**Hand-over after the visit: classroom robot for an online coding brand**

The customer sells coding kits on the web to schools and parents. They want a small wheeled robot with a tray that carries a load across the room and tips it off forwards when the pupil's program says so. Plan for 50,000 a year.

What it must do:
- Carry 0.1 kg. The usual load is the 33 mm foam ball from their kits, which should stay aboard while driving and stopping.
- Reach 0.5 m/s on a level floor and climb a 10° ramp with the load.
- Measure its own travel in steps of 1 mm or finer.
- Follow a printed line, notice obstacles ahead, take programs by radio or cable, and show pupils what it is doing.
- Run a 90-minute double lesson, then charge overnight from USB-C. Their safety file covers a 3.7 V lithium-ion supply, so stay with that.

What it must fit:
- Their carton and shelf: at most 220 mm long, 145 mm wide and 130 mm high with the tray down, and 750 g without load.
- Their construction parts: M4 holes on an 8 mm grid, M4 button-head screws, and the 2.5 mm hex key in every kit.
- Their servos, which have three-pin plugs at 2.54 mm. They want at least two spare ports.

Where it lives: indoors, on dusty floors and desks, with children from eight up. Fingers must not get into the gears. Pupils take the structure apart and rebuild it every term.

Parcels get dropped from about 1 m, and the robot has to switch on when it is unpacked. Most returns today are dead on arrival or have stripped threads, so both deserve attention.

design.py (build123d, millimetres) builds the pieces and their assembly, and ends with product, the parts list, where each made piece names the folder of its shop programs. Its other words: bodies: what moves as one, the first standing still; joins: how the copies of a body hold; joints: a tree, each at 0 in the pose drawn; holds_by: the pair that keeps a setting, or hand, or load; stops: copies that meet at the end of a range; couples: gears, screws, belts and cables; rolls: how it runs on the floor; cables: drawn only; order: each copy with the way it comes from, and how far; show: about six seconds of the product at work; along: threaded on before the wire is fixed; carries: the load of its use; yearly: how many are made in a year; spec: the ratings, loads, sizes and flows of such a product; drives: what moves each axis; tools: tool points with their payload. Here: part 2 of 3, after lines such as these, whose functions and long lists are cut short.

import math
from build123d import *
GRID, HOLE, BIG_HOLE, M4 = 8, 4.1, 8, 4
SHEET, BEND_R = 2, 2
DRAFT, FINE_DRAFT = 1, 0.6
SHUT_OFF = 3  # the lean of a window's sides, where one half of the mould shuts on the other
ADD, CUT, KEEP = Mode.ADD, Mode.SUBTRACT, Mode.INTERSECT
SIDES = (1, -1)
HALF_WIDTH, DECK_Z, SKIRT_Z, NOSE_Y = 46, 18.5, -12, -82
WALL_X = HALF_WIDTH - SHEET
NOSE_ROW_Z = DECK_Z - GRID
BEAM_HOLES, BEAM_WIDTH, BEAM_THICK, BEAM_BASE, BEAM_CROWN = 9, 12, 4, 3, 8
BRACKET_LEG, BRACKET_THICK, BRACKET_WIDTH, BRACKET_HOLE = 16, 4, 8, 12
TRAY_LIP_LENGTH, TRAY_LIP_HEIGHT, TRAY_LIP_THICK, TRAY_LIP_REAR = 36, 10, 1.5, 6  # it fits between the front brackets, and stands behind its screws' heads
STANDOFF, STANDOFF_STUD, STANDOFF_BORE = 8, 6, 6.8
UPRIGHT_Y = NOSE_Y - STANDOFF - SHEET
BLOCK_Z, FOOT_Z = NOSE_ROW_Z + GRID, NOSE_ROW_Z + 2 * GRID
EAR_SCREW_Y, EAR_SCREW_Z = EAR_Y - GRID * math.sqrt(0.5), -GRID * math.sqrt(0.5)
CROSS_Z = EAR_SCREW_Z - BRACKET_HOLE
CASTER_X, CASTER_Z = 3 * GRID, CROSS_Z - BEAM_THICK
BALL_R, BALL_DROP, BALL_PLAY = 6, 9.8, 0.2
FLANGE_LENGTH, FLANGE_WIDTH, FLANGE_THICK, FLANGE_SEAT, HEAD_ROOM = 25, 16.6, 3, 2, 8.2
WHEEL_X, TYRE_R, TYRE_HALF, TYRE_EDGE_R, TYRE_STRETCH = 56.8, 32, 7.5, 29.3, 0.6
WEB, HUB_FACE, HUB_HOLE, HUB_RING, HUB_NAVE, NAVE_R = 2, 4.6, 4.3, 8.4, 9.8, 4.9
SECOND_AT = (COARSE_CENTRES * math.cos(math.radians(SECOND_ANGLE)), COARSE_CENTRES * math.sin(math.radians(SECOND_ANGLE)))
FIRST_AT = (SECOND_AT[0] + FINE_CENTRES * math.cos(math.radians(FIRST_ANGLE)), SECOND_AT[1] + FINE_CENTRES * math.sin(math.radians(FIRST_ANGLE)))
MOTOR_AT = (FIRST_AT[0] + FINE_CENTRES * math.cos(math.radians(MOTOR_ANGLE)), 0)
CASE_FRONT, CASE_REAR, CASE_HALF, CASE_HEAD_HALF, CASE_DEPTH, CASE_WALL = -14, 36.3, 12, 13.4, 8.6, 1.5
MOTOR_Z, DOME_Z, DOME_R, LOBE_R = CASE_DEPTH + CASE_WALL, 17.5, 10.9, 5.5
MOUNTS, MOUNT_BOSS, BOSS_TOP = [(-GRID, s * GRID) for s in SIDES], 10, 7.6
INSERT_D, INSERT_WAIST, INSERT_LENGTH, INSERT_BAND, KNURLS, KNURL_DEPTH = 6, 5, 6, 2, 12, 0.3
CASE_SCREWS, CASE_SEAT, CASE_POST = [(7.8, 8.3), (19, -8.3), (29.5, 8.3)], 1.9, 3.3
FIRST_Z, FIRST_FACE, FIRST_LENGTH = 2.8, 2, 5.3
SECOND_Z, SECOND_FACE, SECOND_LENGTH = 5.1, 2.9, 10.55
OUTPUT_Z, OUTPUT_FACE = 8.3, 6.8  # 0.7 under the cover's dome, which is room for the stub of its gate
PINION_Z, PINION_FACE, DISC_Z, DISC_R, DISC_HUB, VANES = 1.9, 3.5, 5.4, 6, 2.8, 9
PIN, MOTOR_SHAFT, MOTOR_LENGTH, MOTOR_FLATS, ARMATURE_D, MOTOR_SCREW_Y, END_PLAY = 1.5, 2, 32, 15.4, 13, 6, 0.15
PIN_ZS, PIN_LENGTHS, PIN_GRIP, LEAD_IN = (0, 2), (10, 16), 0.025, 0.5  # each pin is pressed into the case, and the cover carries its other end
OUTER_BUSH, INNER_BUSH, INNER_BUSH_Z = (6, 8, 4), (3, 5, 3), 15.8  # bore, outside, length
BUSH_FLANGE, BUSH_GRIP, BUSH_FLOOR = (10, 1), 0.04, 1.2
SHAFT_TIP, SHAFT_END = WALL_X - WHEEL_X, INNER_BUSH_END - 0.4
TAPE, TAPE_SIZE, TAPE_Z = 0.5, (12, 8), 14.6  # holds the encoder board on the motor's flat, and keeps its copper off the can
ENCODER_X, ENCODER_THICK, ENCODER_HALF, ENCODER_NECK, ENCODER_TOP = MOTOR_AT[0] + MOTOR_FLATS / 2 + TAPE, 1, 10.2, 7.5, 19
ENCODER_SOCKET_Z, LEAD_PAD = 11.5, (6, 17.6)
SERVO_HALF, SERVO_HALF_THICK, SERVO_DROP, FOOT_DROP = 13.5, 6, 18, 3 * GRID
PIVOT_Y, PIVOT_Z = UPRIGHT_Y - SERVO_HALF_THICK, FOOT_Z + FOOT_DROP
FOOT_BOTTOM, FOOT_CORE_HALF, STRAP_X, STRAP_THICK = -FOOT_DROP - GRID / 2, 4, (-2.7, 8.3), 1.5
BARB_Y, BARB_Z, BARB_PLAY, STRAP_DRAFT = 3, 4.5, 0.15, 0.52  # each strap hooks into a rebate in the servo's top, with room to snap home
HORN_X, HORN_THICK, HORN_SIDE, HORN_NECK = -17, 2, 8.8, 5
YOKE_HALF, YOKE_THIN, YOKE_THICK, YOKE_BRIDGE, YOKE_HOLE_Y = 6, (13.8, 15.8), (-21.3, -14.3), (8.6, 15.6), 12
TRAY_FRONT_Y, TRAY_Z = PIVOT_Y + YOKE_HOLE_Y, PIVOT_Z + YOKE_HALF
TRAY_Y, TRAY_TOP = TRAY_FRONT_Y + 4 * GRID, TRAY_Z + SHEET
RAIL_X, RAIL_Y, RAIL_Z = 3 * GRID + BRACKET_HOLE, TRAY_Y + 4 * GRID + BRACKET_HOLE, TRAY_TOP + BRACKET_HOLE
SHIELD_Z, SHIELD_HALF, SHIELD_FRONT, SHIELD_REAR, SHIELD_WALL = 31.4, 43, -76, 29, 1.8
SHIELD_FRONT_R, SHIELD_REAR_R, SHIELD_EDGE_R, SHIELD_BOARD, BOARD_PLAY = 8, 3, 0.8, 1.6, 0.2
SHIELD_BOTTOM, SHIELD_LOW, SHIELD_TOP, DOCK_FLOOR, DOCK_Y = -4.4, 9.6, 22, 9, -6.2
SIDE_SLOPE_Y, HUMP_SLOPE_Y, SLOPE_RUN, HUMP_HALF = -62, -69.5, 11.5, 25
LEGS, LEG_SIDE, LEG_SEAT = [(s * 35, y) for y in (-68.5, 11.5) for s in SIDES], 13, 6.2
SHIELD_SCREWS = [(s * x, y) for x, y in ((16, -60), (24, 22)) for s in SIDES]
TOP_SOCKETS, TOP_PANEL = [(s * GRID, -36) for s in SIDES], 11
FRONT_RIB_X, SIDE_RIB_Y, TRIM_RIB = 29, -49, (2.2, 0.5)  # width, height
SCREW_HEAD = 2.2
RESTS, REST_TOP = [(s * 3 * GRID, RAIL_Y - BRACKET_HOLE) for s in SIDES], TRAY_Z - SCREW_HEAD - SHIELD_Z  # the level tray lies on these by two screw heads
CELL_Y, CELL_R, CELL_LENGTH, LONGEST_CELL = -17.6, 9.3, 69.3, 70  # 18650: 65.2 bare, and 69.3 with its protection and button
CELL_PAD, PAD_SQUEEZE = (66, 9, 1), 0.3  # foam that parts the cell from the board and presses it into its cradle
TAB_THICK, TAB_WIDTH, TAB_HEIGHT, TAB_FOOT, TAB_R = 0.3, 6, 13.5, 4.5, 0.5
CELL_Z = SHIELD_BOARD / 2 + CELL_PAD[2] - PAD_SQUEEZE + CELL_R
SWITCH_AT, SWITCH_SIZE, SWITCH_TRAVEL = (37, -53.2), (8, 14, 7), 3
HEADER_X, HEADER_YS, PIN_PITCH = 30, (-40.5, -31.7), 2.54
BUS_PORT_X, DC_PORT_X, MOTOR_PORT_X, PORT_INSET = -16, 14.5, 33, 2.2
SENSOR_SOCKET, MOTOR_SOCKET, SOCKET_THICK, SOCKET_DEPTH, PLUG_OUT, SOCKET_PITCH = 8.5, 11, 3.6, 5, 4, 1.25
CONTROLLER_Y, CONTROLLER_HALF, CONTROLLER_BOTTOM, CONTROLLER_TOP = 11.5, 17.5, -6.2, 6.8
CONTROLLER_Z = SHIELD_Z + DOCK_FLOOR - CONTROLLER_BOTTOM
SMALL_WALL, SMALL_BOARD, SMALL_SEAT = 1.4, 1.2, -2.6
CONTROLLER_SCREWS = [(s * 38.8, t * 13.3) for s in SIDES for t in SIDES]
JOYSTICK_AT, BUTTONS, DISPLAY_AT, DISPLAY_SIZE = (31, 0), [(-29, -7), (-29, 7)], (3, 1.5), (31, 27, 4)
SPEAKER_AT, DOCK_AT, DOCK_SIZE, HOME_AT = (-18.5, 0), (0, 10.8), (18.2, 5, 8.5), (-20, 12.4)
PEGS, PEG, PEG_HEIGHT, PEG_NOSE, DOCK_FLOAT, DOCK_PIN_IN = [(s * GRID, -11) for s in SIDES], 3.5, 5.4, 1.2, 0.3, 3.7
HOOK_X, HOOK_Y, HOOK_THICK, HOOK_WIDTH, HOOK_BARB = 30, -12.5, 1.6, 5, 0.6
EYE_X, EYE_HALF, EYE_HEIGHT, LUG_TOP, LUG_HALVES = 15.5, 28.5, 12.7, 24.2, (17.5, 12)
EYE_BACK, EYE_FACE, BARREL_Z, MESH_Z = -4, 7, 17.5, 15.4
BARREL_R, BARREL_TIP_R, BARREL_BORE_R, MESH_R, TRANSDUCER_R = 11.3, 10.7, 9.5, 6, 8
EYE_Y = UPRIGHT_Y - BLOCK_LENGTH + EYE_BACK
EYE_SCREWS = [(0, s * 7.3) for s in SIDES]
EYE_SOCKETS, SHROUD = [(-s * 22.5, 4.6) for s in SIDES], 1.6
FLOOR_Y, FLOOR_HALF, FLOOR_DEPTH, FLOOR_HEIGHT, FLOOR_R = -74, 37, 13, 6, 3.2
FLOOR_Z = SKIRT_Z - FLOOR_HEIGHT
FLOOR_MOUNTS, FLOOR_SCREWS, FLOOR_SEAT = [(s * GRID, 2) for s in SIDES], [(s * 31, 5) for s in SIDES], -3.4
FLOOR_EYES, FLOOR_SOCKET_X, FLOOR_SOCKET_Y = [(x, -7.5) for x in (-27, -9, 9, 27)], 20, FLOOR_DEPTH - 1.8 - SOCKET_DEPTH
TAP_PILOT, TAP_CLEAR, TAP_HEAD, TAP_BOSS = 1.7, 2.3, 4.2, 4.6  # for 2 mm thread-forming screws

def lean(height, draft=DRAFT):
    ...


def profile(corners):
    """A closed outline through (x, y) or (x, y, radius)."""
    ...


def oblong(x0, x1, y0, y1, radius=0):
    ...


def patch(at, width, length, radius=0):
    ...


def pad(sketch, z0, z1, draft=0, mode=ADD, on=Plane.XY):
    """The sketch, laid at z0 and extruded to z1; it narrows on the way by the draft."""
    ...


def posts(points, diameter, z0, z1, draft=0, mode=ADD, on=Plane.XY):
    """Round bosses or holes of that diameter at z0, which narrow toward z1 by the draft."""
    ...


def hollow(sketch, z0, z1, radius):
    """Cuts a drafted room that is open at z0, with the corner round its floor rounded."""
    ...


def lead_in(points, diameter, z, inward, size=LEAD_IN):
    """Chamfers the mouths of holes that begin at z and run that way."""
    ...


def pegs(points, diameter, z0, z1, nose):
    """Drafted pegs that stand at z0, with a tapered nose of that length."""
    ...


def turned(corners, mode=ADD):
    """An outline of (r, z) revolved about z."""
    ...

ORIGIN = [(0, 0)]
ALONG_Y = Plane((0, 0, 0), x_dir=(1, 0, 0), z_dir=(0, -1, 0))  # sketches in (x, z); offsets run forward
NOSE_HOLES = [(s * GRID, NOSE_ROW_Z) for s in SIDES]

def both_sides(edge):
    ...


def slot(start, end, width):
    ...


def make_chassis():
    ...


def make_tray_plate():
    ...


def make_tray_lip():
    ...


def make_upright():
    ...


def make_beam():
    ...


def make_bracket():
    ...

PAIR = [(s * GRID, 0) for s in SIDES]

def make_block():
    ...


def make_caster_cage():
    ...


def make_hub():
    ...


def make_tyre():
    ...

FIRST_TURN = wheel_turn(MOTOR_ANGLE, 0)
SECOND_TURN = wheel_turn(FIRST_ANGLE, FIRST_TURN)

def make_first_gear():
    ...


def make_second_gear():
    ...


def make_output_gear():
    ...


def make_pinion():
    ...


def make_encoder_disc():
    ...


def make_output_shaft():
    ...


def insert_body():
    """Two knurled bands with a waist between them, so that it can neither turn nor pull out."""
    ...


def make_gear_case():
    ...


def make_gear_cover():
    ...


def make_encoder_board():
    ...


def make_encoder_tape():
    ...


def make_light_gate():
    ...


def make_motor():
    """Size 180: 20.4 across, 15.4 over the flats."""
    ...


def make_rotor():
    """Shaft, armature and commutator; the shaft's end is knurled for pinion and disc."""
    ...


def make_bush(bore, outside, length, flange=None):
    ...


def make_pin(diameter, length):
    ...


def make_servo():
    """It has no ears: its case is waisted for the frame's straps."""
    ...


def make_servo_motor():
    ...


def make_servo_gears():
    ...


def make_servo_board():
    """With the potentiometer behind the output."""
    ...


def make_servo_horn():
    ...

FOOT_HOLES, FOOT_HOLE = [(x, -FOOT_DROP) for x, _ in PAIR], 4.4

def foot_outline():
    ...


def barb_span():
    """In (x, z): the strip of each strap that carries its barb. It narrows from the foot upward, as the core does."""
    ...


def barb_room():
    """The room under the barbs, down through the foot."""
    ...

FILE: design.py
def make_servo_frame():
    """The foot is solid under both nuts. The upright backs the servo and the rear strap."""
    inner = SERVO_HALF_THICK - STRAP_THICK
    with BuildPart() as frame:
        pad(foot_outline(), FOOT_BOTTOM, -SERVO_DROP, FINE_DRAFT)
        for s in SIDES:
            pad(oblong(*STRAP_X, s * inner, s * (SERVO_HALF_THICK - 0.07)), -SERVO_DROP, SERVO_HALF_THICK, STRAP_DRAFT)
            barb = [(BARB_Y, BARB_Z), (BARB_Y, BARB_Z + 0.3), (inner + 0.1, SERVO_HALF_THICK), (inner + 0.8, SERVO_HALF_THICK),
                    (inner + 0.8, -SERVO_DROP), (inner, -SERVO_DROP), (inner, BARB_Z)]
            with BuildPart() as strip:
                pad(profile([(s * y, z) for y, z in barb]), -GRID, GRID, on=Plane.YZ)
                pad(barb_span(), -GRID, GRID, mode=KEEP, on=ALONG_Y)
            posts([(0, -FOOT_DROP)], HOLE, s * (SERVO_HALF - 2.3), s * (SERVO_HALF + 1), mode=CUT, on=Plane.YZ)
        add(barb_room(), mode=CUT)
        posts(FOOT_HOLES, FOOT_HOLE, 7, -7, FINE_DRAFT, CUT, ALONG_Y)
    return frame.part


YOKE_HOLES = [(x, YOKE_HOLE_Y) for x, _ in PAIR]


def yoke_pockets():
    return [oblong(-4.4, 4.4, 10.2, 14, 0.6), oblong(11.6, 14.2, 10.2, 14, 0.6),
            profile([(-11.6, 10.2, 0.5), (-11.6, 14, 0.5), (-15.8, 14, 0.8), (-19.7, 8, 0.8), (-19.7, 6.2, 0.5), (-15.9, 6.2, 0.5), (-15.9, 8.8, 0.6), (-14.5, 10.2, 0.6)])]


def yoke_outline():
    return profile([(YOKE_THIN[0], -YOKE_HALF, 0.5), (YOKE_THIN[1], -YOKE_HALF, 0.8), (YOKE_THIN[1], YOKE_BRIDGE[1], 1), (-16.6, YOKE_BRIDGE[1], 1.5),
                    (YOKE_THICK[0], 8.4, 1.5), (YOKE_THICK[0], -YOKE_HALF, 1), (YOKE_THICK[1], -YOKE_HALF, 0.6), (YOKE_THICK[1], YOKE_BRIDGE[0], 0.4),
                    (YOKE_THIN[0], YOKE_BRIDGE[0], 0.4)])


def yoke_neck():
    """In (y, z): the slot that goes down over the horn's neck."""
    half = HORN_NECK / 2 + 0.1
    return profile(both_sides([(half + lean(YOKE_HALF + half, SHUT_OFF), -YOKE_HALF), (half, half, HORN_NECK / 2)]))


def make_yoke():
    with BuildPart() as yoke:
        pad(yoke_outline(), -YOKE_HALF, YOKE_HALF, FINE_DRAFT)
        for pocket in yoke_pockets():
            pad(pocket, -YOKE_HALF, YOKE_HALF - 1.8, FINE_DRAFT, CUT)
        flare = 2 * lean(YOKE_HALF + HORN_SIDE / 2, FINE_DRAFT)
        pad(patch((HORN_X - HORN_THICK / 2 + 0.03, 0), HORN_THICK + flare + 0.06, HORN_SIDE + flare + 0.04), -YOKE_HALF, HORN_SIDE / 2, FINE_DRAFT, CUT)
        pad(yoke_neck(), HORN_X - 0.5, YOKE_THICK[1] + 0.5, mode=CUT, on=Plane.YZ)
        posts(YOKE_HOLES, 4.4, -YOKE_HALF, YOKE_HALF, FINE_DRAFT, CUT)
        posts(ORIGIN, 4, YOKE_THIN[0] - 1, YOKE_THIN[1] + 1, mode=CUT, on=Plane.YZ)
        posts(ORIGIN, TAP_CLEAR, YOKE_THICK[0] - 1, HORN_X - 1, mode=CUT, on=Plane.YZ)  # for the horn's screw
    return yoke.part


# ---------------------------------------------------------------- shield

SHIELD_FACE = SHIELD_BOARD / 2
HOOK_CATCH_Z = DOCK_FLOOR + SMALL_WALL
HOOK_SLOTS = [((s * (HOOK_X - 0.6), CONTROLLER_Y + HOOK_Y), 4.2, HOOK_WIDTH + 1) for s in SIDES]  # centre, width, length; in the board and the cover
DOCK_PORT = (DOCK_AT[0], CONTROLLER_Y + DOCK_AT[1])
MOTOR_PORTS = [(s * MOTOR_PORT_X, SHIELD_REAR - PORT_INSET - SOCKET_DEPTH) for s in SIDES]
BUS_PORT = (BUS_PORT_X, SHIELD_FRONT + PORT_INSET + SOCKET_DEPTH)
HEADER_BAY = (HEADER_YS[0] - 4.8, HEADER_YS[1] + 4.8)


def shield_edge(inset=0):
    return both_sides([(SHIELD_HALF - inset, SHIELD_FRONT + inset, SHIELD_FRONT_R - inset), (SHIELD_HALF - inset, SHIELD_REAR - inset, SHIELD_REAR_R - inset)])


def shield_hood(inset=0, radius=0):
    """The cover's outer body, or with an inset the room inside it; the radius rounds its upper edges."""
    slip = inset * math.tan(math.atan2(SHIELD_TOP - SHIELD_LOW, SLOPE_RUN) / 2)
    low, top, dock = SHIELD_LOW - inset, SHIELD_TOP - inset, DOCK_FLOOR - inset
    with BuildPart(mode=Mode.PRIVATE) as hood:
        pad(profile([(SHIELD_FRONT - 1, 0), (SHIELD_FRONT - 1, low), (SIDE_SLOPE_Y + slip, low), (SIDE_SLOPE_Y + SLOPE_RUN + slip, top),
                     (DOCK_Y - inset - lean(top - dock), top), (DOCK_Y - inset, dock), (SHIELD_REAR + 1, dock), (SHIELD_REAR + 1, 0)]), -50, 50, on=Plane.YZ)
        with BuildPart() as hump:
            pad(profile([(HUMP_SLOPE_Y + slip, low), (HUMP_SLOPE_Y + SLOPE_RUN + slip, top), (-45, top), (-45, low)]), -50, 50, on=Plane.YZ)
            pad(oblong(inset - HUMP_HALF, HUMP_HALF - inset, SHIELD_FRONT, -40), low, top, DRAFT, KEEP)
        pad(profile(shield_edge(inset)), 0, top, DRAFT, KEEP)
        if radius:
            fillet([e for e in hood.edges() if e.bounding_box().min.Z > dock - 0.01], radius)
    return hood.part


def shield_windows():
    """Notches that are open to the seam: outline and height."""
    return [(patch((SHIELD_HALF, SWITCH_AT[1]), 6, 10), 7.2), (patch((BUS_PORT_X, SHIELD_FRONT), SENSOR_SOCKET + 1, 6), 5.2),
            *[(oblong(s * (SHIELD_HALF - 3), s * (SHIELD_HALF + 3), *HEADER_BAY), 9) for s in SIDES],
            *[(patch((s * DC_PORT_X, SHIELD_REAR), 7, 6), 6) for s in SIDES],
            *[(patch((x, SHIELD_REAR), MOTOR_SOCKET + 1, 6), 5.2) for x, _ in MOTOR_PORTS]]


def trim_ribs(places, height):
    """Low ribs up the outside of a wall, from the seam."""
    for centre, turn in places:
        pad(Pos(*centre) * Rot(0, 0, turn) * patch((0, 0), TRIM_RIB[0], 2 * TRIM_RIB[1] + 0.2, 0.3), 0, height, DRAFT)


FRONT_RIBS = [((s * FRONT_RIB_X, SHIELD_FRONT + 0.1), 0) for s in SIDES]
SIDE_RIBS = [((s * (SHIELD_HALF - 0.1), SIDE_RIB_Y), 90) for s in SIDES]


def make_shield_cover():
    with BuildPart() as cover:
        add(shield_hood(0, SHIELD_EDGE_R))
        trim_ribs(FRONT_RIBS, SHIELD_LOW - 1)
        posts(RESTS, 6, SHIELD_TOP, REST_TOP, 45)
        pad(slot(*TOP_SOCKETS, TOP_PANEL), SHIELD_TOP, SHIELD_TOP - 0.3, mode=CUT)
        add(shield_hood(SHIELD_WALL, SHIELD_WALL / 2), mode=CUT)  # rounded inside by half the wall
        for legs, top in ((LEGS[:2], SHIELD_LOW), (LEGS[2:], DOCK_FLOOR)):
            posts(legs, 12.8, top - 1, LEG_SEAT - SHIELD_WALL, DRAFT)
            posts(legs, 7.8, LEG_SEAT - 1, SHIELD_FACE, DRAFT)
            posts(legs, 8.8, top, LEG_SEAT, DRAFT, CUT)
        posts(LEGS, 4.5, 0, LEG_SEAT, FINE_DRAFT, CUT)
        with BuildPart():
            posts(SHIELD_SCREWS, TAP_BOSS, SHIELD_FACE, SHIELD_TOP, -FINE_DRAFT)
            add(shield_hood(SHIELD_WALL / 2), mode=KEEP)
        posts(SHIELD_SCREWS, TAP_PILOT, 0, DOCK_FLOOR - SHIELD_WALL, FINE_DRAFT, CUT)
        for s in SIDES:  # the cell's cradle, and ribs that take a knock off its tabs
            end = LONGEST_CELL / 2 + TAB_THICK + 0.4
            with BuildPart() as rib:
                pad(oblong(s * end, s * (SHIELD_HALF - 1.2), CELL_Y - 0.7, CELL_Y + 0.7), SHIELD_TOP - 1, 6, FINE_DRAFT)
                pad(profile([(s * end, 5), (s * end, 10), (s * (end + 2), 5)]), -CELL_Y - 1, 1 - CELL_Y, mode=CUT, on=ALONG_Y)  # lead-in
            with BuildPart() as cradle:
                pad(oblong(s * 19.3, s * 20.7, CELL_Y - 12, DOCK_Y - 1), SHIELD_TOP - 1, 13, FINE_DRAFT)
                posts([(CELL_Y, CELL_Z)], 2 * CELL_R, -50, 50, mode=CUT, on=Plane.YZ)
        posts(TOP_SOCKETS, 7.6, SHIELD_TOP - 1, SHIELD_TOP - 6, DRAFT)
        posts(TOP_SOCKETS, 4.8, SHIELD_TOP, SHIELD_TOP - 4.5, FINE_DRAFT, CUT)
        pegs([(x, CONTROLLER_Y + y) for x, y in PEGS], PEG, DOCK_FLOOR, DOCK_FLOOR + PEG_HEIGHT, PEG_NOSE)
        for opening in [(DOCK_PORT, DOCK_SIZE[0] + 0.6, DOCK_SIZE[1] + 0.6), *HOOK_SLOTS]:
            pad(patch(*opening, 0.3), DOCK_FLOOR - SHIELD_WALL, DOCK_FLOOR, mode=CUT)
        for outline, height in shield_windows():
            pad(outline, 0, height, SHUT_OFF, CUT)
        for s in SIDES:  # a shallow bay above the servo ports
            bay = [(s * (SHIELD_HALF - 0.5 - lean(z)), z) for z in (8, SHIELD_TOP + 1)]
            pad(profile([*bay, (s * 45, SHIELD_TOP + 1), (s * 45, 8)]), -HEADER_BAY[1], -HEADER_BAY[0], mode=CUT, on=ALONG_Y)
    return cover.part


LEG_FOOT = DECK_Z - SHIELD_Z
HOOK_CREST = (HOOK_X + DOCK_FLOAT + HOOK_BARB, HOOK_CATCH_Z + HOOK_BARB)


def hook_face(z):
    """The x of a hook's outer face, which leans outward as it rises to the barb."""
    return HOOK_X - lean(HOOK_CATCH_Z - DOCK_FLOAT - z, SHUT_OFF)


def hook_window(s):
    """The opening in the floor under a hook's barb; drawn on upward at the shut-off's lean, it still takes in the barb."""
    flare, y = lean(HOOK_CREST[1] - SHIELD_BOTTOM, SHUT_OFF), CONTROLLER_Y + HOOK_Y
    return oblong(s * hook_face(SHIELD_BOTTOM), s * (HOOK_CREST[0] + 0.4 + flare), y - HOOK_WIDTH / 2 - flare, y + HOOK_WIDTH / 2 + flare)


def hook(s, floor):
    """It leads in at 30 degrees and lets go at 45, so that the controller goes on and comes off by hand."""
    (x, z), tip = HOOK_CREST, HOOK_CREST[1] + 2.2
    edge = [(hook_face(floor), floor), (HOOK_X, HOOK_CATCH_Z - DOCK_FLOAT), (x, z), (x, z + 0.3), (HOOK_X - 0.2, tip), (HOOK_X - HOOK_THICK + 0.3, tip), (hook_face(floor) - HOOK_THICK, floor)]
    with BuildPart(mode=Mode.PRIVATE) as arm:
        pad(profile([(s * x, z) for x, z in edge]), -50, 50, on=ALONG_Y)
        pad(patch((s * HOOK_X, CONTROLLER_Y + HOOK_Y), 10, HOOK_WIDTH), floor, tip, FINE_DRAFT, KEEP)
    return arm.part


def make_shield_base():
    floor = SHIELD_BOTTOM + SHIELD_WALL
    with BuildPart() as base:
        pad(profile(shield_edge()), 0, SHIELD_BOTTOM, DRAFT)
        chamfer(base.edges().group_by(Axis.Z)[0], 0.3)
        trim_ribs(FRONT_RIBS + SIDE_RIBS, SHIELD_BOTTOM + 0.5)
        pad(profile(shield_edge(SHIELD_WALL)), 0, floor, DRAFT, CUT)
        for s in SIDES:
            pad(hook_window(s), SHIELD_BOTTOM, floor, SHUT_OFF, CUT)
            add(hook(s, floor))
        for x, y in LEGS:
            s, t = math.copysign(1, x), 1 if y < 0 else -1
            pad(patch((x, y), LEG_SIDE, LEG_SIDE, 5), SHIELD_BOTTOM, LEG_FOOT, DRAFT)
            for along, across in (((-s, 0), (0, -t)), ((0, t), (s, 0))):  # two gussets, set in slightly from the leg's outer sides
                outlines = [profile([(x + along[0] * u + across[0] * v, y + along[1] * u + across[1] * v)
                                     for u, v in ((1, 6 - thick), (reach, 6 - thick), (reach, edge), (1, edge))]) for reach, thick, edge in ((10.5, 1.6, 6), (6.5, 1.5, 5.9))]
                loft([Plane.XY.offset(z) * outline for z, outline in zip((SHIELD_BOTTOM, LEG_FOOT + 1.5), outlines)], ruled=True)
            pad(patch((x, y), LEG_SIDE - 2.8, LEG_SIDE - 2.8, 3.6), floor, LEG_FOOT + 1.6, DRAFT, CUT)
        posts(LEGS, 7.3, LEG_FOOT + 1, -SHIELD_FACE, FINE_DRAFT)
        posts(LEGS, 4.5, 0, LEG_FOOT, FINE_DRAFT, CUT)
        posts(SHIELD_SCREWS, 5, floor, -SHIELD_FACE)
        posts(SHIELD_SCREWS, TAP_CLEAR, SHIELD_BOTTOM, 0, mode=CUT)
    return base.part


def make_board(edge, thickness, holes, slots=()):
    with BuildPart() as board:
        pad(profile(edge), 0, thickness)
        for points, diameter in holes:
            posts(points, diameter, 0, thickness, mode=CUT)
        for opening in slots:
            pad(patch(*opening, 1), 0, thickness, mode=CUT)
    return board.part


SHIELD_PCB = (shield_edge(SHIELD_WALL + BOARD_PLAY), SHIELD_BOARD, [(LEGS, 4.3), (SHIELD_SCREWS, 2.2)], HOOK_SLOTS)


def make_shield_board():
    return make_board(*SHIELD_PCB)


def make_cell_tab():
    with BuildPart() as tab:
        pad(profile([(0, TAB_HEIGHT), (0, 0, TAB_R + TAB_THICK), (TAB_FOOT, 0), (TAB_FOOT, TAB_THICK), (TAB_THICK, TAB_THICK, TAB_R), (TAB_THICK, TAB_HEIGHT)]),
            -TAB_WIDTH / 2, TAB_WIDTH / 2, on=ALONG_Y)
        fillet(tab.edges().filter_by(Axis.X).group_by(Axis.Z)[-1] + tab.edges().filter_by(Axis.Z).group_by(Axis.X)[-1], 1)
    return tab.part


def make_cell_pad():
    with BuildPart() as foam:
        pad(patch((0, 0), *CELL_PAD[:2], 1), 0, CELL_PAD[2])
    return foam.part


def make_cell():
    shoulder = CELL_LENGTH - 1.2
    with BuildPart() as cell:
        turned([(0, 0), (CELL_R - 0.4, 0), (CELL_R, 0.5), (CELL_R, shoulder - 0.5), (CELL_R - 0.4, shoulder), (3.3, shoulder), (3.3, CELL_LENGTH), (0, CELL_LENGTH)])
    return cell.part


KNOB_SIDE, KNOB_Z = 4, 4


def make_power_switch():
    with BuildPart() as switch:
        pad(patch((0, 0), *SWITCH_SIZE[:2], 0.4), 0, SWITCH_SIZE[2])
        pad(patch((0, KNOB_Z), KNOB_SIDE + SWITCH_TRAVEL, KNOB_SIDE + 0.1), 0, 5, mode=CUT, on=Plane.YZ)
        pad(patch((0, KNOB_Z), KNOB_SIDE + SWITCH_TRAVEL + 3, KNOB_SIDE + 0.1), 0, 2.1, mode=CUT, on=Plane.YZ)
        for s in SIDES:  # slots and crimps of its metal frame
            pad(patch((s * 4.8, KNOB_Z - 0.4), 1.2, KNOB_SIDE), 3, 5, mode=CUT, on=Plane.YZ)
            pad(patch((2, s * 3.5), 1.2, 2.5), SWITCH_SIZE[2] - 0.4, SWITCH_SIZE[2], mode=CUT)
    return switch.part


def make_switch_knob():
    with BuildPart() as knob:
        pad(patch((0, KNOB_Z), KNOB_SIDE, KNOB_SIDE, 0.3), 2, 8.5, on=Plane.YZ)
        pad(patch((0, KNOB_Z), KNOB_SIDE + 2, KNOB_SIDE), 0.05, 2.05, on=Plane.YZ)
    return knob.part


HEADER_PINS = [(k * PIN_PITCH, 3.4) for k in (-1, 0, 1)]  # ground, supply, signal


def make_servo_header():
    """Three pins at 2.54 mm, right-angled, with a keying tongue."""
    with BuildPart() as header:
        pad(oblong(0, 3.2, -3.8, 3.8), 0, 6.4)
        pad(oblong(3.2, 10.5, -2.5, 2.5), 0, 1)
        for pin in HEADER_PINS:
            pad(patch(pin, 0.64, 0.64), 3.2, 10.5, on=Plane.YZ)
    return header.part


def make_servo_plug():
    """Its holes lie off its middle, so that upside down it strikes the tongue; two ribs straddle the tongue, so that it can't go on a pin aside."""
    with BuildPart() as plug:
        pad(oblong(3.2, 15.5, -3.9, 3.9, 0.4), 1, 6.7)
        for s in SIDES:
            pad(oblong(3.6, 10.5, s * 2.7, s * 3.9), 0.2, 1)
        for pin in HEADER_PINS:
            pad(patch(pin, 0.61, 0.61), 3.2, 11, mode=CUT, on=Plane.YZ)
    return plug.part


def plug_section(width, grip=0):
    half, top = width / 2 - 0.8, SOCKET_THICK / 2 - 0.7 + grip
    return profile([(-half, -top), (half, -top), (half, top - 0.7), (half - 0.7, top), (0.7 - half, top), (-half, top - 0.7)])  # two cut corners key it


def socket_contacts(count):
    """In the socket's frame: contact 1 lies toward -x, and the key toward +y."""
    return [((k - (count - 1) / 2) * SOCKET_PITCH, 0, 0) for k in range(count)]


def make_socket(width):
    with BuildPart() as socket:
        pad(patch((0, 0), width, SOCKET_THICK), 0, SOCKET_DEPTH)
        pad(plug_section(width), 1.2, SOCKET_DEPTH, mode=CUT)
    return socket.part


def make_plug(width):
    with BuildPart() as plug:
        pad(plug_section(width, 0.02), 1.2, SOCKET_DEPTH)
        pad(patch((0, 0), width - 0.6, SOCKET_THICK - 0.6, 0.3), SOCKET_DEPTH, SOCKET_DEPTH + PLUG_OUT)
    return plug.part


DOCK_PINS = [(i * PIN_PITCH, s * PIN_PITCH / 2) for i in range(-3, 4) for s in SIDES]
DOCK_GAP = 0.3  # so that the cases meet before the connector's halves do
DOCK_STACK = CONTROLLER_Z - SMALL_BOARD / 2 - SHIELD_Z - SHIELD_FACE - DOCK_SIZE[2]


def make_dock_socket():
    with BuildPart() as socket:
        pad(patch((0, 0), *DOCK_SIZE[:2]), 0, DOCK_SIZE[2])
        posts(DOCK_PINS, 0.78, 2.5, DOCK_SIZE[2], mode=CUT)
        lead_in(DOCK_PINS, 0.78, DOCK_SIZE[2], -1, 0.45)
    return socket.part


def make_dock_plug():
    with BuildPart() as plug:
        pad(patch((0, 0), *DOCK_SIZE[:2]), DOCK_GAP, DOCK_STACK)
        posts(DOCK_PINS, 0.8, 0.3 - DOCK_PIN_IN, DOCK_GAP)
        posts(DOCK_PINS, 0.8, 0.3 - DOCK_PIN_IN, -DOCK_PIN_IN, 35)
    return plug.part


# ---------------------------------------------------------------- controller and floor sensor

SMALL_FACE = SMALL_BOARD / 2


def controller_edge(inset=0):
    return both_sides([(SHIELD_HALF - inset, s * (CONTROLLER_HALF - inset), SHIELD_REAR_R - inset) for s in SIDES])


def floor_edge(inset=0):
    return both_sides([(FLOOR_HALF - inset, s * (FLOOR_DEPTH - inset), FLOOR_R - inset) for s in SIDES])


def half_shell(edge, height):
    """Half of a small case, open at z = 0."""
    with BuildPart(mode=Mode.PRIVATE) as shell:
        pad(profile(edge()), 0, height, DRAFT)
        fillet(shell.edges().group_by(Axis.Z)[-1 if height > 0 else 0], 1)
        hollow(profile(edge(SMALL_WALL)), 0, height - math.copysign(SMALL_WALL, height), SMALL_WALL / 2)  # rounded inside by half the wall
    return shell.part


def screw_wells(points, bottom, seat):
    """Wells for the heads of the case screws, with the bosses on which the board lies."""
    posts(points, TAP_HEAD + 2.6, bottom + 1, -SMALL_FACE, DRAFT)
    posts(points, TAP_HEAD + 0.1, bottom, seat, FINE_DRAFT, CUT)
    posts(points, TAP_CLEAR, seat, 0, mode=CUT)


def screw_bosses(points, top, diameter=TAP_BOSS):
    posts(points, diameter, top - 1, SMALL_FACE, FINE_DRAFT)
    posts(points, TAP_PILOT, 0, top - 0.9, FINE_DRAFT, CUT)


def make_controller_base():
    with BuildPart() as base:
        add(half_shell(controller_edge, CONTROLLER_BOTTOM))
        screw_wells(CONTROLLER_SCREWS, CONTROLLER_BOTTOM, SMALL_SEAT)
        posts(PEGS, PEG + 3, CONTROLLER_BOTTOM + 1, -SMALL_FACE, FINE_DRAFT)
        posts(PEGS, PEG + 2 * DOCK_FLOAT, CONTROLLER_BOTTOM, -SMALL_FACE, FINE_DRAFT, CUT)
        lead_in(PEGS, PEG + 2 * DOCK_FLOAT, CONTROLLER_BOTTOM, 1)
        hook_holes = [oblong(s * (HOOK_X - HOOK_THICK - 1.2), s * (HOOK_X + DOCK_FLOAT), HOOK_Y - HOOK_WIDTH / 2 - 0.4, HOOK_Y + HOOK_WIDTH / 2 + 0.4, 0.3) for s in SIDES]
        for opening in [patch(DOCK_AT, DOCK_SIZE[0] + 1.4, DOCK_SIZE[1] + 1.4, 0.3), *hook_holes]:
            pad(opening, CONTROLLER_BOTTOM, CONTROLLER_BOTTOM + 1.5 * SMALL_WALL, mode=CUT)
    return base.part


def controller_windows():
    return [(patch((-SHIELD_HALF, 0), 5, 10), 4.3), (patch((HOME_AT[0], CONTROLLER_HALF), 3.2, 5), 4.1)]  # USB-C and the home button


def make_controller_cover():
    ceiling = CONTROLLER_TOP - SMALL_WALL
    with BuildPart() as cover:
        add(half_shell(controller_edge, CONTROLLER_TOP))
        screw_bosses(CONTROLLER_SCREWS, CONTROLLER_TOP, 6.2)
        posts([JOYSTICK_AT], 19, CONTROLLER_TOP, CONTROLLER_TOP + 0.7, 60)
        posts([JOYSTICK_AT], 12, ceiling, CONTROLLER_TOP + 1, mode=CUT)
        posts([JOYSTICK_AT], CAP_ROOM, ceiling, CONTROLLER_TOP - 0.2, mode=CUT)
        posts(BUTTONS, 8.4, ceiling, CONTROLLER_TOP, mode=CUT)
        posts([(SPEAKER_AT[0], SPEAKER_AT[1] + k * 3.2) for k in range(-2, 3)], 1.5, ceiling, CONTROLLER_TOP, mode=CUT)
        for outline, height in controller_windows():
            pad(outline, 0, height, SHUT_OFF, CUT)
    return cover.part


CONTROLLER_PCB = (controller_edge(SMALL_WALL + BOARD_PLAY), SMALL_BOARD, [(CONTROLLER_SCREWS, 2.2)])


def make_controller_board():
    return make_board(*CONTROLLER_PCB)


STEM, STEM_PIVOT, STEM_TOP, CAP_Z, CAP_HEIGHT, CAP_SKIRT_R = 3, 2, 10, 4.9, 8.5, 5.3
CAP_FLANGE_R, CAP_FLANGE, CAP_RIM, CAP_RECESS, CAP_ROOM = 6.7, 1.05, 0.75, (7.4, 1.4), 14.6  # the bevelled flange keeps the cap under the cover, with room to tilt 8 degrees


def make_joystick():
    with BuildPart() as switch:
        pad(patch((0, 0), 10, 10, 1), 0, 3.6)
        with Locations((0, 0, STEM_PIVOT)):
            Sphere(1.53, mode=CUT)
        posts(ORIGIN, 2.3, STEM_PIVOT, 3.8, mode=CUT)
    return switch.part


def make_joystick_stem():
    with BuildPart() as stem:
        with Locations((0, 0, STEM_PIVOT)):
            Sphere(1.5)
        posts(ORIGIN, 1.9, STEM_PIVOT, 4.4)
        pad(patch((0, 0), STEM, STEM), 4.4, STEM_TOP)
    return stem.part


def make_joystick_cap():
    with BuildPart() as cap:
        turned([(0, 0), (CAP_FLANGE_R, 0), (CAP_FLANGE_R, CAP_RIM), (CAP_SKIRT_R, CAP_FLANGE), (CAP_SKIRT_R, 2.8, 0.3), (3.6, 3.6, 1),
                (3.6, 5.8, 0.6), (5.2, 6, 0.9), (5.2, CAP_HEIGHT - 0.2, 1.1), (0, CAP_HEIGHT)])
        posts(ORIGIN, CAP_RECESS[0], 0, CAP_RECESS[1], mode=CUT)
        pad(patch((0, 0), STEM - 0.04, STEM - 0.04), 0, STEM_TOP + SMALL_FACE - CAP_Z, mode=CUT)
    return cap.part


TACT_HEIGHT, KEY_TRAVEL, BUTTON_Z, BUTTON_FLANGE_R = 4.3, 0.25, 4.35, 4.8


def make_key_switch(side, stem):
    with BuildPart() as switch:
        pad(patch((0, 0), side, side, 0.3), 0, 3.2)
        posts(ORIGIN, stem + 0.06, 2.8, 3.2, mode=CUT)
        posts(ORIGIN, stem + 1.1, 2 - KEY_TRAVEL, 2.8, mode=CUT)
    return switch.part


def make_key_plunger(stem, height):
    with BuildPart() as plunger:
        posts(ORIGIN, stem + 1, 2, 2.8)
        posts(ORIGIN, stem, 2.8, height)
    return plunger.part


def make_button():
    plunger = SMALL_FACE + TACT_HEIGHT - BUTTON_Z
    with BuildPart() as button:
        turned([(0, plunger), (1, plunger), (1.1, 2.4), (2.7, 2.4), (2.8, 0), (BUTTON_FLANGE_R, 0), (BUTTON_FLANGE_R, 0.75), (4, 0.75), (3.95, 3.9, 0.9), (0, 3.9)])
    return button.part


def make_display():
    with BuildPart() as display:
        pad(patch((0, 0), *DISPLAY_SIZE[:2], 0.5), 0, DISPLAY_SIZE[2] - 0.6)
        pad(patch((0, 0), DISPLAY_SIZE[0] - 3, DISPLAY_SIZE[1] - 1), 0, DISPLAY_SIZE[2])
    return display.part


def make_speaker():
    with BuildPart() as speaker:
        pad(patch((0, 0), 9, 16, 2), 0, 3.5)
        pad(patch((0, 0), 7, 14, 1.5), 3.1, 3.5, mode=CUT)
    return speaker.part


def floor_windows():
    return [(patch((s * FLOOR_SOCKET_X, FLOOR_DEPTH), SENSOR_SOCKET + 1, 5), SMALL_FACE + SOCKET_THICK + 0.2) for s in SIDES]


def make_floor_top():
    with BuildPart() as top:
        add(half_shell(floor_edge, FLOOR_HEIGHT))
        screw_bosses(FLOOR_SCREWS, FLOOR_HEIGHT)
        posts(FLOOR_MOUNTS, 7.6, FLOOR_HEIGHT - 1, SMALL_FACE, DRAFT)
        posts(FLOOR_MOUNTS, 4.35, 0, FLOOR_HEIGHT, FINE_DRAFT, CUT)
        for outline, height in floor_windows():
            pad(outline, 0, height, SHUT_OFF, CUT)
    return top.part


def make_floor_bottom():
    with BuildPart() as bottom:
        add(half_shell(floor_edge, -FLOOR_HEIGHT))
        screw_wells(FLOOR_SCREWS, -FLOOR_HEIGHT, FLOOR_SEAT)
        posts(FLOOR_MOUNTS, 7.6, 1 - FLOOR_HEIGHT, -SMALL_FACE, DRAFT)
        posts(FLOOR_MOUNTS, 4.35, 0, -FLOOR_HEIGHT, FINE_DRAFT, CUT)
        for eye in FLOOR_EYES:
            pad(patch(eye, 9, 5, 1), -FLOOR_HEIGHT, SMALL_WALL - FLOOR_HEIGHT, mode=CUT)
    return bottom.part


FLOOR_PCB = (floor_edge(SMALL_WALL + BOARD_PLAY), SMALL_BOARD, [(FLOOR_MOUNTS, 4.3), (FLOOR_SCREWS, 2.2)])


def make_floor_board():
    return make_board(*FLOOR_PCB)


# ---------------------------------------------------------------- ultrasonic unit

EYES, LUG_HOLES = [(s * EYE_X, 0) for s in SIDES], [(x, BLOCK_Z) for x, _ in PAIR]


def eye_outline():
    return profile(both_sides([(EYE_HALF, -EYE_HEIGHT, 4), (EYE_HALF, EYE_HEIGHT, 4), (LUG_HALVES[0], EYE_HEIGHT, 4), (LUG_HALVES[1], LUG_TOP, 5)]))


def eye_room():
    half, height = EYE_HALF - SMALL_WALL, EYE_HEIGHT - SMALL_WALL
    return profile(both_sides([(half, -height, 2.6), (half, height, 2.6), (16, height, 1), (14.4, 14.6, 1), (4.3, 14.6, 1.5), (4.3, LUG_TOP - 1.6, 1)]))


def make_eye_front():
    with BuildPart() as front:
        pad(eye_outline(), 0, EYE_FACE, DRAFT)
        chamfer(front.edges().group_by(Axis.Z)[-1], 1)
        pad(eye_room(), 0, EYE_FACE - SMALL_WALL, DRAFT, CUT)
        with Locations(*[(x, y, (EYE_FACE + BARREL_Z) / 2) for x, y in EYES]):
            Cone(BARREL_R, BARREL_TIP_R, BARREL_Z - EYE_FACE)
        fillet(front.edges().group_by(Axis.Z)[-1], 0.4)
        posts(EYES, 2 * BARREL_R + 0.6, EYE_FACE, EYE_FACE + 0.6, 35)  # blend at the barrels' roots
        posts(EYES, 2 * BARREL_BORE_R, BARREL_Z, EYE_FACE - SMALL_WALL, -FINE_DRAFT, CUT)
        screw_bosses(EYE_SCREWS, EYE_FACE)
        posts(LUG_HOLES, 4.35, EYE_FACE, 0, FINE_DRAFT, CUT)
    return front.part


def make_eye_back():
    with BuildPart() as back:
        pad(eye_outline(), 0, EYE_BACK, DRAFT)
        fillet(back.edges().group_by(Axis.Z)[0], 0.8)
        pad(eye_room(), 0, EYE_BACK + SMALL_WALL, DRAFT, CUT)
        screw_wells(EYE_SCREWS, EYE_BACK, SMALL_SEAT)
        posts(LUG_HOLES, 4.2, EYE_BACK, 0, mode=CUT)
        for centre in EYE_SOCKETS:
            pad(patch(centre, SOCKET_THICK + 3.4, SENSOR_SOCKET + 3.4, 1), EYE_BACK, EYE_BACK - SHROUD, DRAFT)
            pad(patch(centre, SOCKET_THICK + 0.9, SENSOR_SOCKET + 0.9, 0.4), EYE_BACK - SHROUD, EYE_BACK + SMALL_WALL, FINE_DRAFT, CUT)
    return back.part


RING_FLANGE_R, RING_FLANGE_Z = 10.4, EYE_FACE - SMALL_WALL - 1.5


def make_light_ring():
    front, shoulder = BARREL_Z - 0.2, RING_FLANGE_Z + 1.2
    with BuildPart() as ring:
        turned([(MESH_R, MESH_Z), (MESH_R, MESH_Z + 0.6), (BARREL_BORE_R - 0.6, front), (BARREL_BORE_R - 0.15, front), (BARREL_BORE_R - 0.03, shoulder),
                (RING_FLANGE_R, shoulder), (RING_FLANGE_R, RING_FLANGE_Z), (BARREL_BORE_R, RING_FLANGE_Z), (BARREL_BORE_R - 0.05, 2.2), (TRANSDUCER_R + 0.35, 2.2), (TRANSDUCER_R + 0.2, MESH_Z)])
    return ring.part


def make_transducer():
    with BuildPart() as can:
        turned([(0, SMALL_FACE), (6.5, SMALL_FACE), (6.5, MESH_Z - 12), (TRANSDUCER_R, MESH_Z - 12), (TRANSDUCER_R, MESH_Z, 0.5), (0, MESH_Z)])
        with BuildSketch(Plane.XY.offset(MESH_Z).rotated((0, 0, 45))):
            with GridLocations(1.7, 1.7, 7, 7):
                Rectangle(1.2, 1.2)
            Circle(MESH_R - 0.2, mode=KEEP)
        extrude(amount=-0.6, mode=CUT)
    return can.part


EYE_PCB = (both_sides([(EYE_HALF - SMALL_WALL - BOARD_PLAY, s * (EYE_HEIGHT - SMALL_WALL - BOARD_PLAY), 2.5) for s in SIDES]), SMALL_BOARD, [(EYE_SCREWS, 2.2)])


def make_eye_board():
    return make_board(*EYE_PCB)


# ---------------------------------------------------------------- fasteners

def hexagon(across_flats):
    with BuildSketch(mode=Mode.PRIVATE) as sketch:
        RegularPolygon(across_flats / 2, 6, major_radius=False)
    return sketch.sketch


def shank(diameter, length, point):
    return [(diameter / 2, 0), (diameter / 2, point - length), (max(diameter / 2 - point, 0.2), -length), (0, -length)]


def make_button_screw(length):
    """ISO 7380 M4."""
    with BuildPart() as screw:
        with BuildSketch(Plane.XZ):
            with BuildLine():
                Polyline((3.8, 0.33), (3.8, 0), *shank(M4, length, 0.45), (0, SCREW_HEAD), (1.55, SCREW_HEAD))
                RadiusArc((1.55, SCREW_HEAD), (3.8, 0.33), 4.2)
            make_face()
        revolve(axis=Axis.Z)
        pad(hexagon(2.5), 0.8, SCREW_HEAD, mode=CUT)
    return screw.part


def make_pan_screw(diameter, length, head, height, point=0.3):
    """Pan head with a cross recess."""
    with BuildPart() as screw:
        turned([(0, height), (head / 2, height, 0.5 * height), (head / 2, 0), *shank(diameter, length, point)])
        for size in ((0.55 * head, 0.13 * head), (0.13 * head, 0.55 * head)):
            pad(patch((0, 0), *size), 0.4 * height, height, mode=CUT)
    return screw.part


def make_pivot_screw():
    """ISO 4762 M2 x 5."""
    with BuildPart() as screw:
        turned([(0, 2), (1.9, 2, 0.2), (1.9, 0), *shank(2, 5, 0.25)])
        pad(hexagon(1.5), 0.9, 2, mode=CUT)
    return screw.part


def make_nut():
    """ISO 4032 M4."""
    with BuildPart() as nut:
        pad(hexagon(7), 0, 3.2)
        turned([(M4 / 2, 0), (3.45, 0), (4.2, 0.5), (4.2, 2.7), (3.45, 3.2), (M4 / 2, 3.2)], KEEP)
    return nut.part


def make_standoff():
    with BuildPart() as standoff:
        pad(hexagon(6.5), 0, STANDOFF)
        turned([(0, 0), *shank(M4, STANDOFF_STUD, 0.45)])
        posts(ORIGIN, M4, STANDOFF - STANDOFF_BORE, STANDOFF, mode=CUT)
    return standoff.part


def make_insert():
    with BuildPart() as insert:
        add(insert_body())
        posts(ORIGIN, M4, 0, INSERT_LENGTH, mode=CUT)
    return insert.part


def make_ball():
    with BuildPart() as ball:
        Sphere(BALL_R)
    return ball.part

# ---------------------------------------------------------------- where the pieces stand

# The casters reach lower than the tyres, so the chassis stands nose up and the ball rests against the rear rail.
BALL_Z = CASTER_Z - BALL_DROP
PITCH = math.degrees(math.atan2(-BALL_Z, -EAR_SCREW_Y) - math.asin((TYRE_R - BALL_R) / math.hypot(EAR_SCREW_Y, BALL_Z)))
STAND = Pos(0, 0, TYRE_R) * Rot(-PITCH, 0, 0)
LEFT, RIGHT, BACK, FRONT, UP, DOWN = (1, 0, 0), (-1, 0, 0), (0, 1, 0), (0, -1, 0), (0, 0, 1), (0, 0, -1)


def facing(at, z, x=None):
    """A place whose z axis points that way."""
    return Plane(at, x_dir=x or (BACK if z[0] else LEFT), z_dir=z).location


DRIVES = [STAND * facing((s * WALL_X, 0, 0), (-s, 0, 0)) for s in SIDES]
WHEELS = [drive * facing((0, 0, SHAFT_TIP), DOWN, RIGHT) for drive in DRIVES]
ENCODERS = [drive * facing((ENCODER_X + ENCODER_THICK, 0, 0), RIGHT, FRONT) for drive in DRIVES]
CASTERS = [STAND * Pos(s * CASTER_X, EAR_SCREW_Y, CASTER_Z) for s in SIDES]
PIVOT = STAND * Pos(0, PIVOT_Y, PIVOT_Z)
SHIELD = STAND * Pos(0, 0, SHIELD_Z)
CONTROLLER = STAND * Pos(0, CONTROLLER_Y, CONTROLLER_Z)
EYE = STAND * facing((0, EYE_Y, 0), FRONT)
FLOOR = STAND * Pos(0, FLOOR_Y, FLOOR_Z)
SIDE_ROWS = [TRAY_Y + t * 3 * GRID for t in (-1, 1)]
MOTOR_SOCKETS = ([drive * facing((ENCODER_X + ENCODER_THICK + SOCKET_THICK / 2, 0, ENCODER_SOCKET_Z), UP, FRONT) for drive in DRIVES]
                 + [SHIELD * facing((*port, SHIELD_FACE + SOCKET_THICK / 2), BACK, RIGHT) for port in MOTOR_PORTS])
SENSOR_SOCKETS = ([SHIELD * facing((*BUS_PORT, SHIELD_FACE + SOCKET_THICK / 2), FRONT)]
                  + [EYE * facing((*centre, -SMALL_FACE), DOWN, BACK) for centre in EYE_SOCKETS]
                  + [FLOOR * facing((s * FLOOR_SOCKET_X, FLOOR_SOCKET_Y, SMALL_FACE + SOCKET_THICK / 2), BACK, RIGHT) for s in SIDES])
HEADERS = [SHIELD * Pos(s * HEADER_X, y, SHIELD_FACE) * Rot(0, 0, 90 - 90 * s) for s in SIDES for y in HEADER_YS]
SWITCH = SHIELD * Pos(*SWITCH_AT, SHIELD_FACE)
JOYSTICK, *KEYS = [CONTROLLER * Pos(*p, SMALL_FACE) for p in (JOYSTICK_AT, *BUTTONS)]
HOME = CONTROLLER * facing((*HOME_AT, SMALL_FACE + 2), BACK)

if __name__ == "__main__":
    beam, bracket, nut, cage, ball, standoff = make_beam(), make_bracket(), make_nut(), make_caster_cage(), make_ball(), make_standoff()
    m4 = {length: make_button_screw(length) for length in (8, 10, 16, 22, 25)}
    tapping = {length: make_pan_screw(2, length, 3.8, 1.66, 1.2) for length in (6.5, 8, 10)}
    hub, tyre, wheel_screw, motor_screw = make_hub(), make_tyre(), make_pan_screw(2.5, 12, 5, 2.1), make_pan_screw(2, 4, 4, 1.6)
    gear_case, gear_cover, shaft, insert = make_gear_case(), make_gear_cover(), make_output_shaft(), make_insert()
    first_gear, second_gear, output_gear, pinion, disc = make_first_gear(), make_second_gear(), make_output_gear(), make_pinion(), make_encoder_disc()
    motor, rotor, encoder_board, light_gate, tape = make_motor(), make_rotor(), make_encoder_board(), make_light_gate(), make_encoder_tape()
    outer_bush, inner_bush, short_pin, long_pin = make_bush(*OUTER_BUSH, BUSH_FLANGE), make_bush(*INNER_BUSH), *[make_pin(PIN, length) for length in PIN_LENGTHS]
    motor_socket, motor_plug, sensor_socket, sensor_plug = make_socket(MOTOR_SOCKET), make_plug(MOTOR_SOCKET), make_socket(SENSOR_SOCKET), make_plug(SENSOR_SOCKET)
    header, cell_tab, ring, transducer = make_servo_header(), make_cell_tab(), make_light_ring(), make_transducer()
    button, button_switch, button_plunger = make_button(), make_key_switch(6, 3.5), make_key_plunger(3.5, TACT_HEIGHT)

    assembly = Compound(children=[
        STAND * make_chassis(),  # Chassis-1
        # gear motors and wheels, left and right
        *[d * gear_case for d in DRIVES],  # Gear case
        *[d * gear_cover for d in DRIVES],  # Gear cover
        *[d * Pos(*p) * insert for d in DRIVES for p in MOUNTS],  # Insert
        *[d * outer_bush for d in DRIVES],  # Outer bush
        *[d * Pos(0, 0, INNER_BUSH_Z) * inner_bush for d in DRIVES],  # Inner bush
        *[d * Pos(*FIRST_AT, PIN_ZS[0]) * short_pin for d in DRIVES],  # First pin
        *[d * Pos(*SECOND_AT, PIN_ZS[1]) * long_pin for d in DRIVES],  # Second pin
        *[d * Pos(*FIRST_AT, FIRST_Z) * Rot(0, 0, FIRST_TURN) * first_gear for d in DRIVES],  # First gear
        *[d * Pos(*SECOND_AT, SECOND_Z) * Rot(0, 0, SECOND_TURN) * second_gear for d in DRIVES],  # Second gear
        *[d * Pos(0, 0, OUTPUT_Z) * output_gear for d in DRIVES],  # Output gear
        *[d * shaft for d in DRIVES],  # Output shaft
        *[d * Pos(*MOTOR_AT, MOTOR_Z) * motor for d in DRIVES],  # Motor
        *[d * Pos(*MOTOR_AT, MOTOR_Z) * rotor for d in DRIVES],  # Motor rotor
        *[d * Pos(*MOTOR_AT, PINION_Z) * pinion for d in DRIVES],  # Pinion
        *[d * Pos(*MOTOR_AT, DISC_Z) * disc for d in DRIVES],  # Encoder disc
        *[d * facing((MOTOR_AT[0], s * MOTOR_SCREW_Y, CASE_DEPTH), DOWN) * motor_screw for d in DRIVES for s in SIDES],  # Motor screw
        *[d * facing((*p, CASE_SEAT), DOWN) * tapping[6.5] for d in DRIVES for p in CASE_SCREWS],  # Short case screw
        *[e * encoder_board for e in ENCODERS],  # Encoder board
        *[e * Pos(0, DISC_Z + 0.5, ENCODER_THICK) * light_gate for e in ENCODERS],  # Light gate
        *[e * Pos(0, TAPE_Z, ENCODER_THICK) * tape for e in ENCODERS],  # Encoder tape
        *[place * motor_socket for place in MOTOR_SOCKETS],  # Motor socket
        *[place * motor_plug for place in MOTOR_SOCKETS],  # Motor plug
        *[d * facing((*p, -SHEET), DOWN) * m4[8] for d in DRIVES for p in MOUNTS],  # Screw M4x8
        *[w * hub for w in WHEELS],  # Hub
        *[w * tyre for w in WHEELS],  # Tyre
        *[w * Pos(0, 0, WEB) * wheel_screw for w in WHEELS],  # Wheel screw
        # cross beam and casters
        STAND * facing((0, EAR_SCREW_Y, CROSS_Z), DOWN) * beam,  # Beam-1
        *[STAND * facing((s * WALL_X, EAR_SCREW_Y, CROSS_Z), (0, s, 0), (-s, 0, 0)) * bracket for s in SIDES],  # Bracket
        *[STAND * facing((s * HALF_WIDTH, EAR_SCREW_Y, EAR_SCREW_Z), (s, 0, 0)) * m4[8] for s in SIDES],  # Screw M4x8
        *[c * cage for c in CASTERS],  # Caster cage
        *[c * Pos(0, 0, -BALL_DROP) * ball for c in CASTERS],  # Caster ball
        *[c * facing((*p, -FLANGE_SEAT), DOWN) * m4[10] for c in CASTERS for p in PAIR],  # Screw M4x10
        *[c * Pos(-s * GRID, 0, BEAM_THICK) * nut for c, s in zip(CASTERS, SIDES)],  # Nut
        # floor sensor
        FLOOR * make_floor_top(),  # Floor sensor top-1
        FLOOR * make_floor_bottom(),  # Floor sensor bottom-1
        FLOOR * Pos(0, 0, -SMALL_FACE) * make_floor_board(),  # Floor sensor board-1
        *[FLOOR * facing((*p, FLOOR_SEAT), DOWN) * tapping[8] for p in FLOOR_SCREWS],  # Case screw
        *[FLOOR * facing((*p, -FLOOR_HEIGHT), DOWN) * m4[16] for p in FLOOR_MOUNTS],  # Screw M4x16
        # shield
        SHIELD * make_shield_base(),  # Shield base-1
        SHIELD * make_shield_cover(),  # Shield cover-1
        SHIELD * Pos(0, 0, -SHIELD_FACE) * make_shield_board(),  # Shield board-1
        SHIELD * Pos(0, CELL_Y, SHIELD_FACE) * make_cell_pad(),  # Cell pad-1
        SHIELD * facing((-CELL_LENGTH / 2, CELL_Y, CELL_Z), LEFT) * make_cell(),  # Cell-1
        *[SHIELD * Pos(s * CELL_LENGTH / 2, CELL_Y, SHIELD_FACE) * Rot(0, 0, 90 - 90 * s) * cell_tab for s in SIDES],  # Cell tab
        SWITCH * make_power_switch(),  # Power switch-1
        SWITCH * Pos(0, SWITCH_TRAVEL / 2, 0) * make_switch_knob(),  # Switch knob-1
        *[place * header for place in HEADERS],  # Servo header
        HEADERS[2] * make_servo_plug(),  # Servo plug-1
        SHIELD * Pos(*DOCK_PORT, SHIELD_FACE) * make_dock_socket(),  # Dock socket-1
        *[place * sensor_socket for place in SENSOR_SOCKETS],  # Sensor socket
        *[place * sensor_plug for place in SENSOR_SOCKETS[:4]],  # Sensor plug
        *[SHIELD * facing((*p, SHIELD_BOTTOM), DOWN) * tapping[10] for p in SHIELD_SCREWS],  # Shield screw
        *[SHIELD * Pos(*p, LEG_SEAT) * m4[25] for p in LEGS],  # Screw M4x25
        # controller
        CONTROLLER * make_controller_base(),  # Controller base-1
        CONTROLLER * make_controller_cover(),  # Controller cover-1
        CONTROLLER * Pos(0, 0, -SMALL_FACE) * make_controller_board(),  # Controller board-1
        CONTROLLER * Pos(*DOCK_AT, -SMALL_FACE - DOCK_STACK) * make_dock_plug(),  # Dock plug-1
        CONTROLLER * Pos(*DISPLAY_AT, SMALL_FACE) * make_display(),  # Display-1
        CONTROLLER * Pos(*SPEAKER_AT, SMALL_FACE) * make_speaker(),  # Speaker-1
        JOYSTICK * make_joystick(),  # Joystick-1
        JOYSTICK * make_joystick_stem(),  # Joystick stem-1
        CONTROLLER * Pos(*JOYSTICK_AT, CAP_Z) * make_joystick_cap(),  # Joystick cap-1
        *[key * button_switch for key in KEYS],  # Button switch
        *[key * button_plunger for key in KEYS],  # Button plunger
        HOME * make_key_switch(4, 2.2),  # Home switch-1
        HOME * make_key_plunger(2.2, 5.4),  # Home plunger-1
        *[CONTROLLER * Pos(*p, BUTTON_Z) * button for p in BUTTONS],  # Button
        *[CONTROLLER * facing((*p, SMALL_SEAT), DOWN) * tapping[8] for p in CONTROLLER_SCREWS],  # Case screw
        # upright, servo and ultrasonic unit
        *[STAND * facing((x, NOSE_Y, NOSE_ROW_Z), FRONT) * standoff for x, _ in PAIR],  # Standoff
        STAND * facing((0, UPRIGHT_Y + SHEET, BLOCK_Z + GRID / 2), FRONT) * make_upright(),  # Upright-1
        *[STAND * facing((x, UPRIGHT_Y, NOSE_ROW_Z), FRONT) * m4[8] for x, _ in PAIR],  # Screw M4x8
        STAND * facing((0, UPRIGHT_Y, BLOCK_Z), FRONT) * make_block(),  # Block-1
        *[STAND * facing((x, UPRIGHT_Y + SHEET, BLOCK_Z), BACK) * m4[8] for x, _ in PAIR],  # Screw M4x8
        PIVOT * make_servo_frame(),  # Servo frame-1
        PIVOT * make_servo(),  # Servo-1
        PIVOT * make_servo_horn(),  # Servo horn-1
        PIVOT * make_servo_motor(),  # Servo motor-1
        PIVOT * make_servo_gears(),  # Servo gears-1
        PIVOT * make_servo_board(),  # Servo board-1
        *[STAND * facing((x, UPRIGHT_Y + SHEET, FOOT_Z), BACK) * m4[22] for x, _ in PAIR],  # Screw M4x22
        *[PIVOT * facing((x, -SERVO_HALF_THICK, -FOOT_DROP), FRONT, UP) * nut for x, _ in PAIR],  # Nut
        PIVOT * facing((YOKE_THIN[0] - 0.1, 0, 0), LEFT) * make_pivot_screw(),  # Pivot screw-1
        EYE * make_eye_front(),  # Ultrasonic front-1
        EYE * make_eye_back(),  # Ultrasonic back-1
        EYE * Pos(0, 0, -SMALL_FACE) * make_eye_board(),  # Ultrasonic board-1
        *[EYE * Pos(*p) * transducer for p in EYES],  # Transducer
        *[EYE * Pos(*p) * ring for p in EYES],  # Light ring
        *[EYE * facing((*p, SMALL_SEAT), DOWN) * tapping[8] for p in EYE_SCREWS],  # Case screw
        *[EYE * Pos(*p, EYE_FACE) * m4[16] for p in LUG_HOLES],  # Screw M4x16
        # tray
        PIVOT * make_yoke(),  # Yoke-1
        PIVOT * facing((YOKE_THICK[0], 0, 0), RIGHT) * tapping[6.5],  # Short case screw
        STAND * Pos(0, TRAY_Y, TRAY_Z) * make_tray_plate(),  # Tray plate-1
        STAND * Pos(0, TRAY_FRONT_Y, TRAY_TOP) * make_tray_lip(),  # Tray lip-1
        *[PIVOT * Pos(*p, YOKE_HALF + SHEET + TRAY_LIP_THICK) * m4[22] for p in YOKE_HOLES],  # Screw M4x22
        *[PIVOT * facing((*p, -YOKE_HALF), DOWN) * nut for p in YOKE_HOLES],  # Nut
        *[STAND * facing((s * RAIL_X, y, TRAY_TOP), (0, s, 0), (-s, 0, 0)) * bracket for s in SIDES for y in SIDE_ROWS],  # Bracket
        *[STAND * facing((s * 3 * GRID, RAIL_Y, TRAY_TOP), RIGHT, FRONT) * bracket for s in SIDES],  # Bracket
        *[STAND * facing((s * 3 * GRID, y, TRAY_Z), DOWN) * m4[8] for y in (*SIDE_ROWS, RAIL_Y - BRACKET_HOLE) for s in SIDES],  # Screw M4x8
        *[STAND * facing((s * RAIL_X, TRAY_Y, RAIL_Z), (s, 0, 0)) * beam for s in SIDES],  # Beam
        STAND * facing((0, RAIL_Y, RAIL_Z), BACK) * beam,  # Beam-4
        *[STAND * facing((s * (RAIL_X + BEAM_THICK), y, RAIL_Z), (s, 0, 0)) * m4[8] for s in SIDES for y in SIDE_ROWS],  # Screw M4x8
        *[STAND * facing((s * 3 * GRID, RAIL_Y + BEAM_THICK, RAIL_Z), BACK) * m4[8] for s in SIDES],  # Screw M4x8
        # behind the standoffs
        *[STAND * facing((x, NOSE_Y + SHEET, z), BACK) * nut for x, z in NOSE_HOLES],  # Nut
    ])


# ---------------------------------------------------------------- the product

def at(place, *point):
    return [round(v, 4) for v in (place * Pos(*point)).position]


def way(place, direction):
    return [round(v, 6) for v in (place * Pos(*direction)).position - place.position]
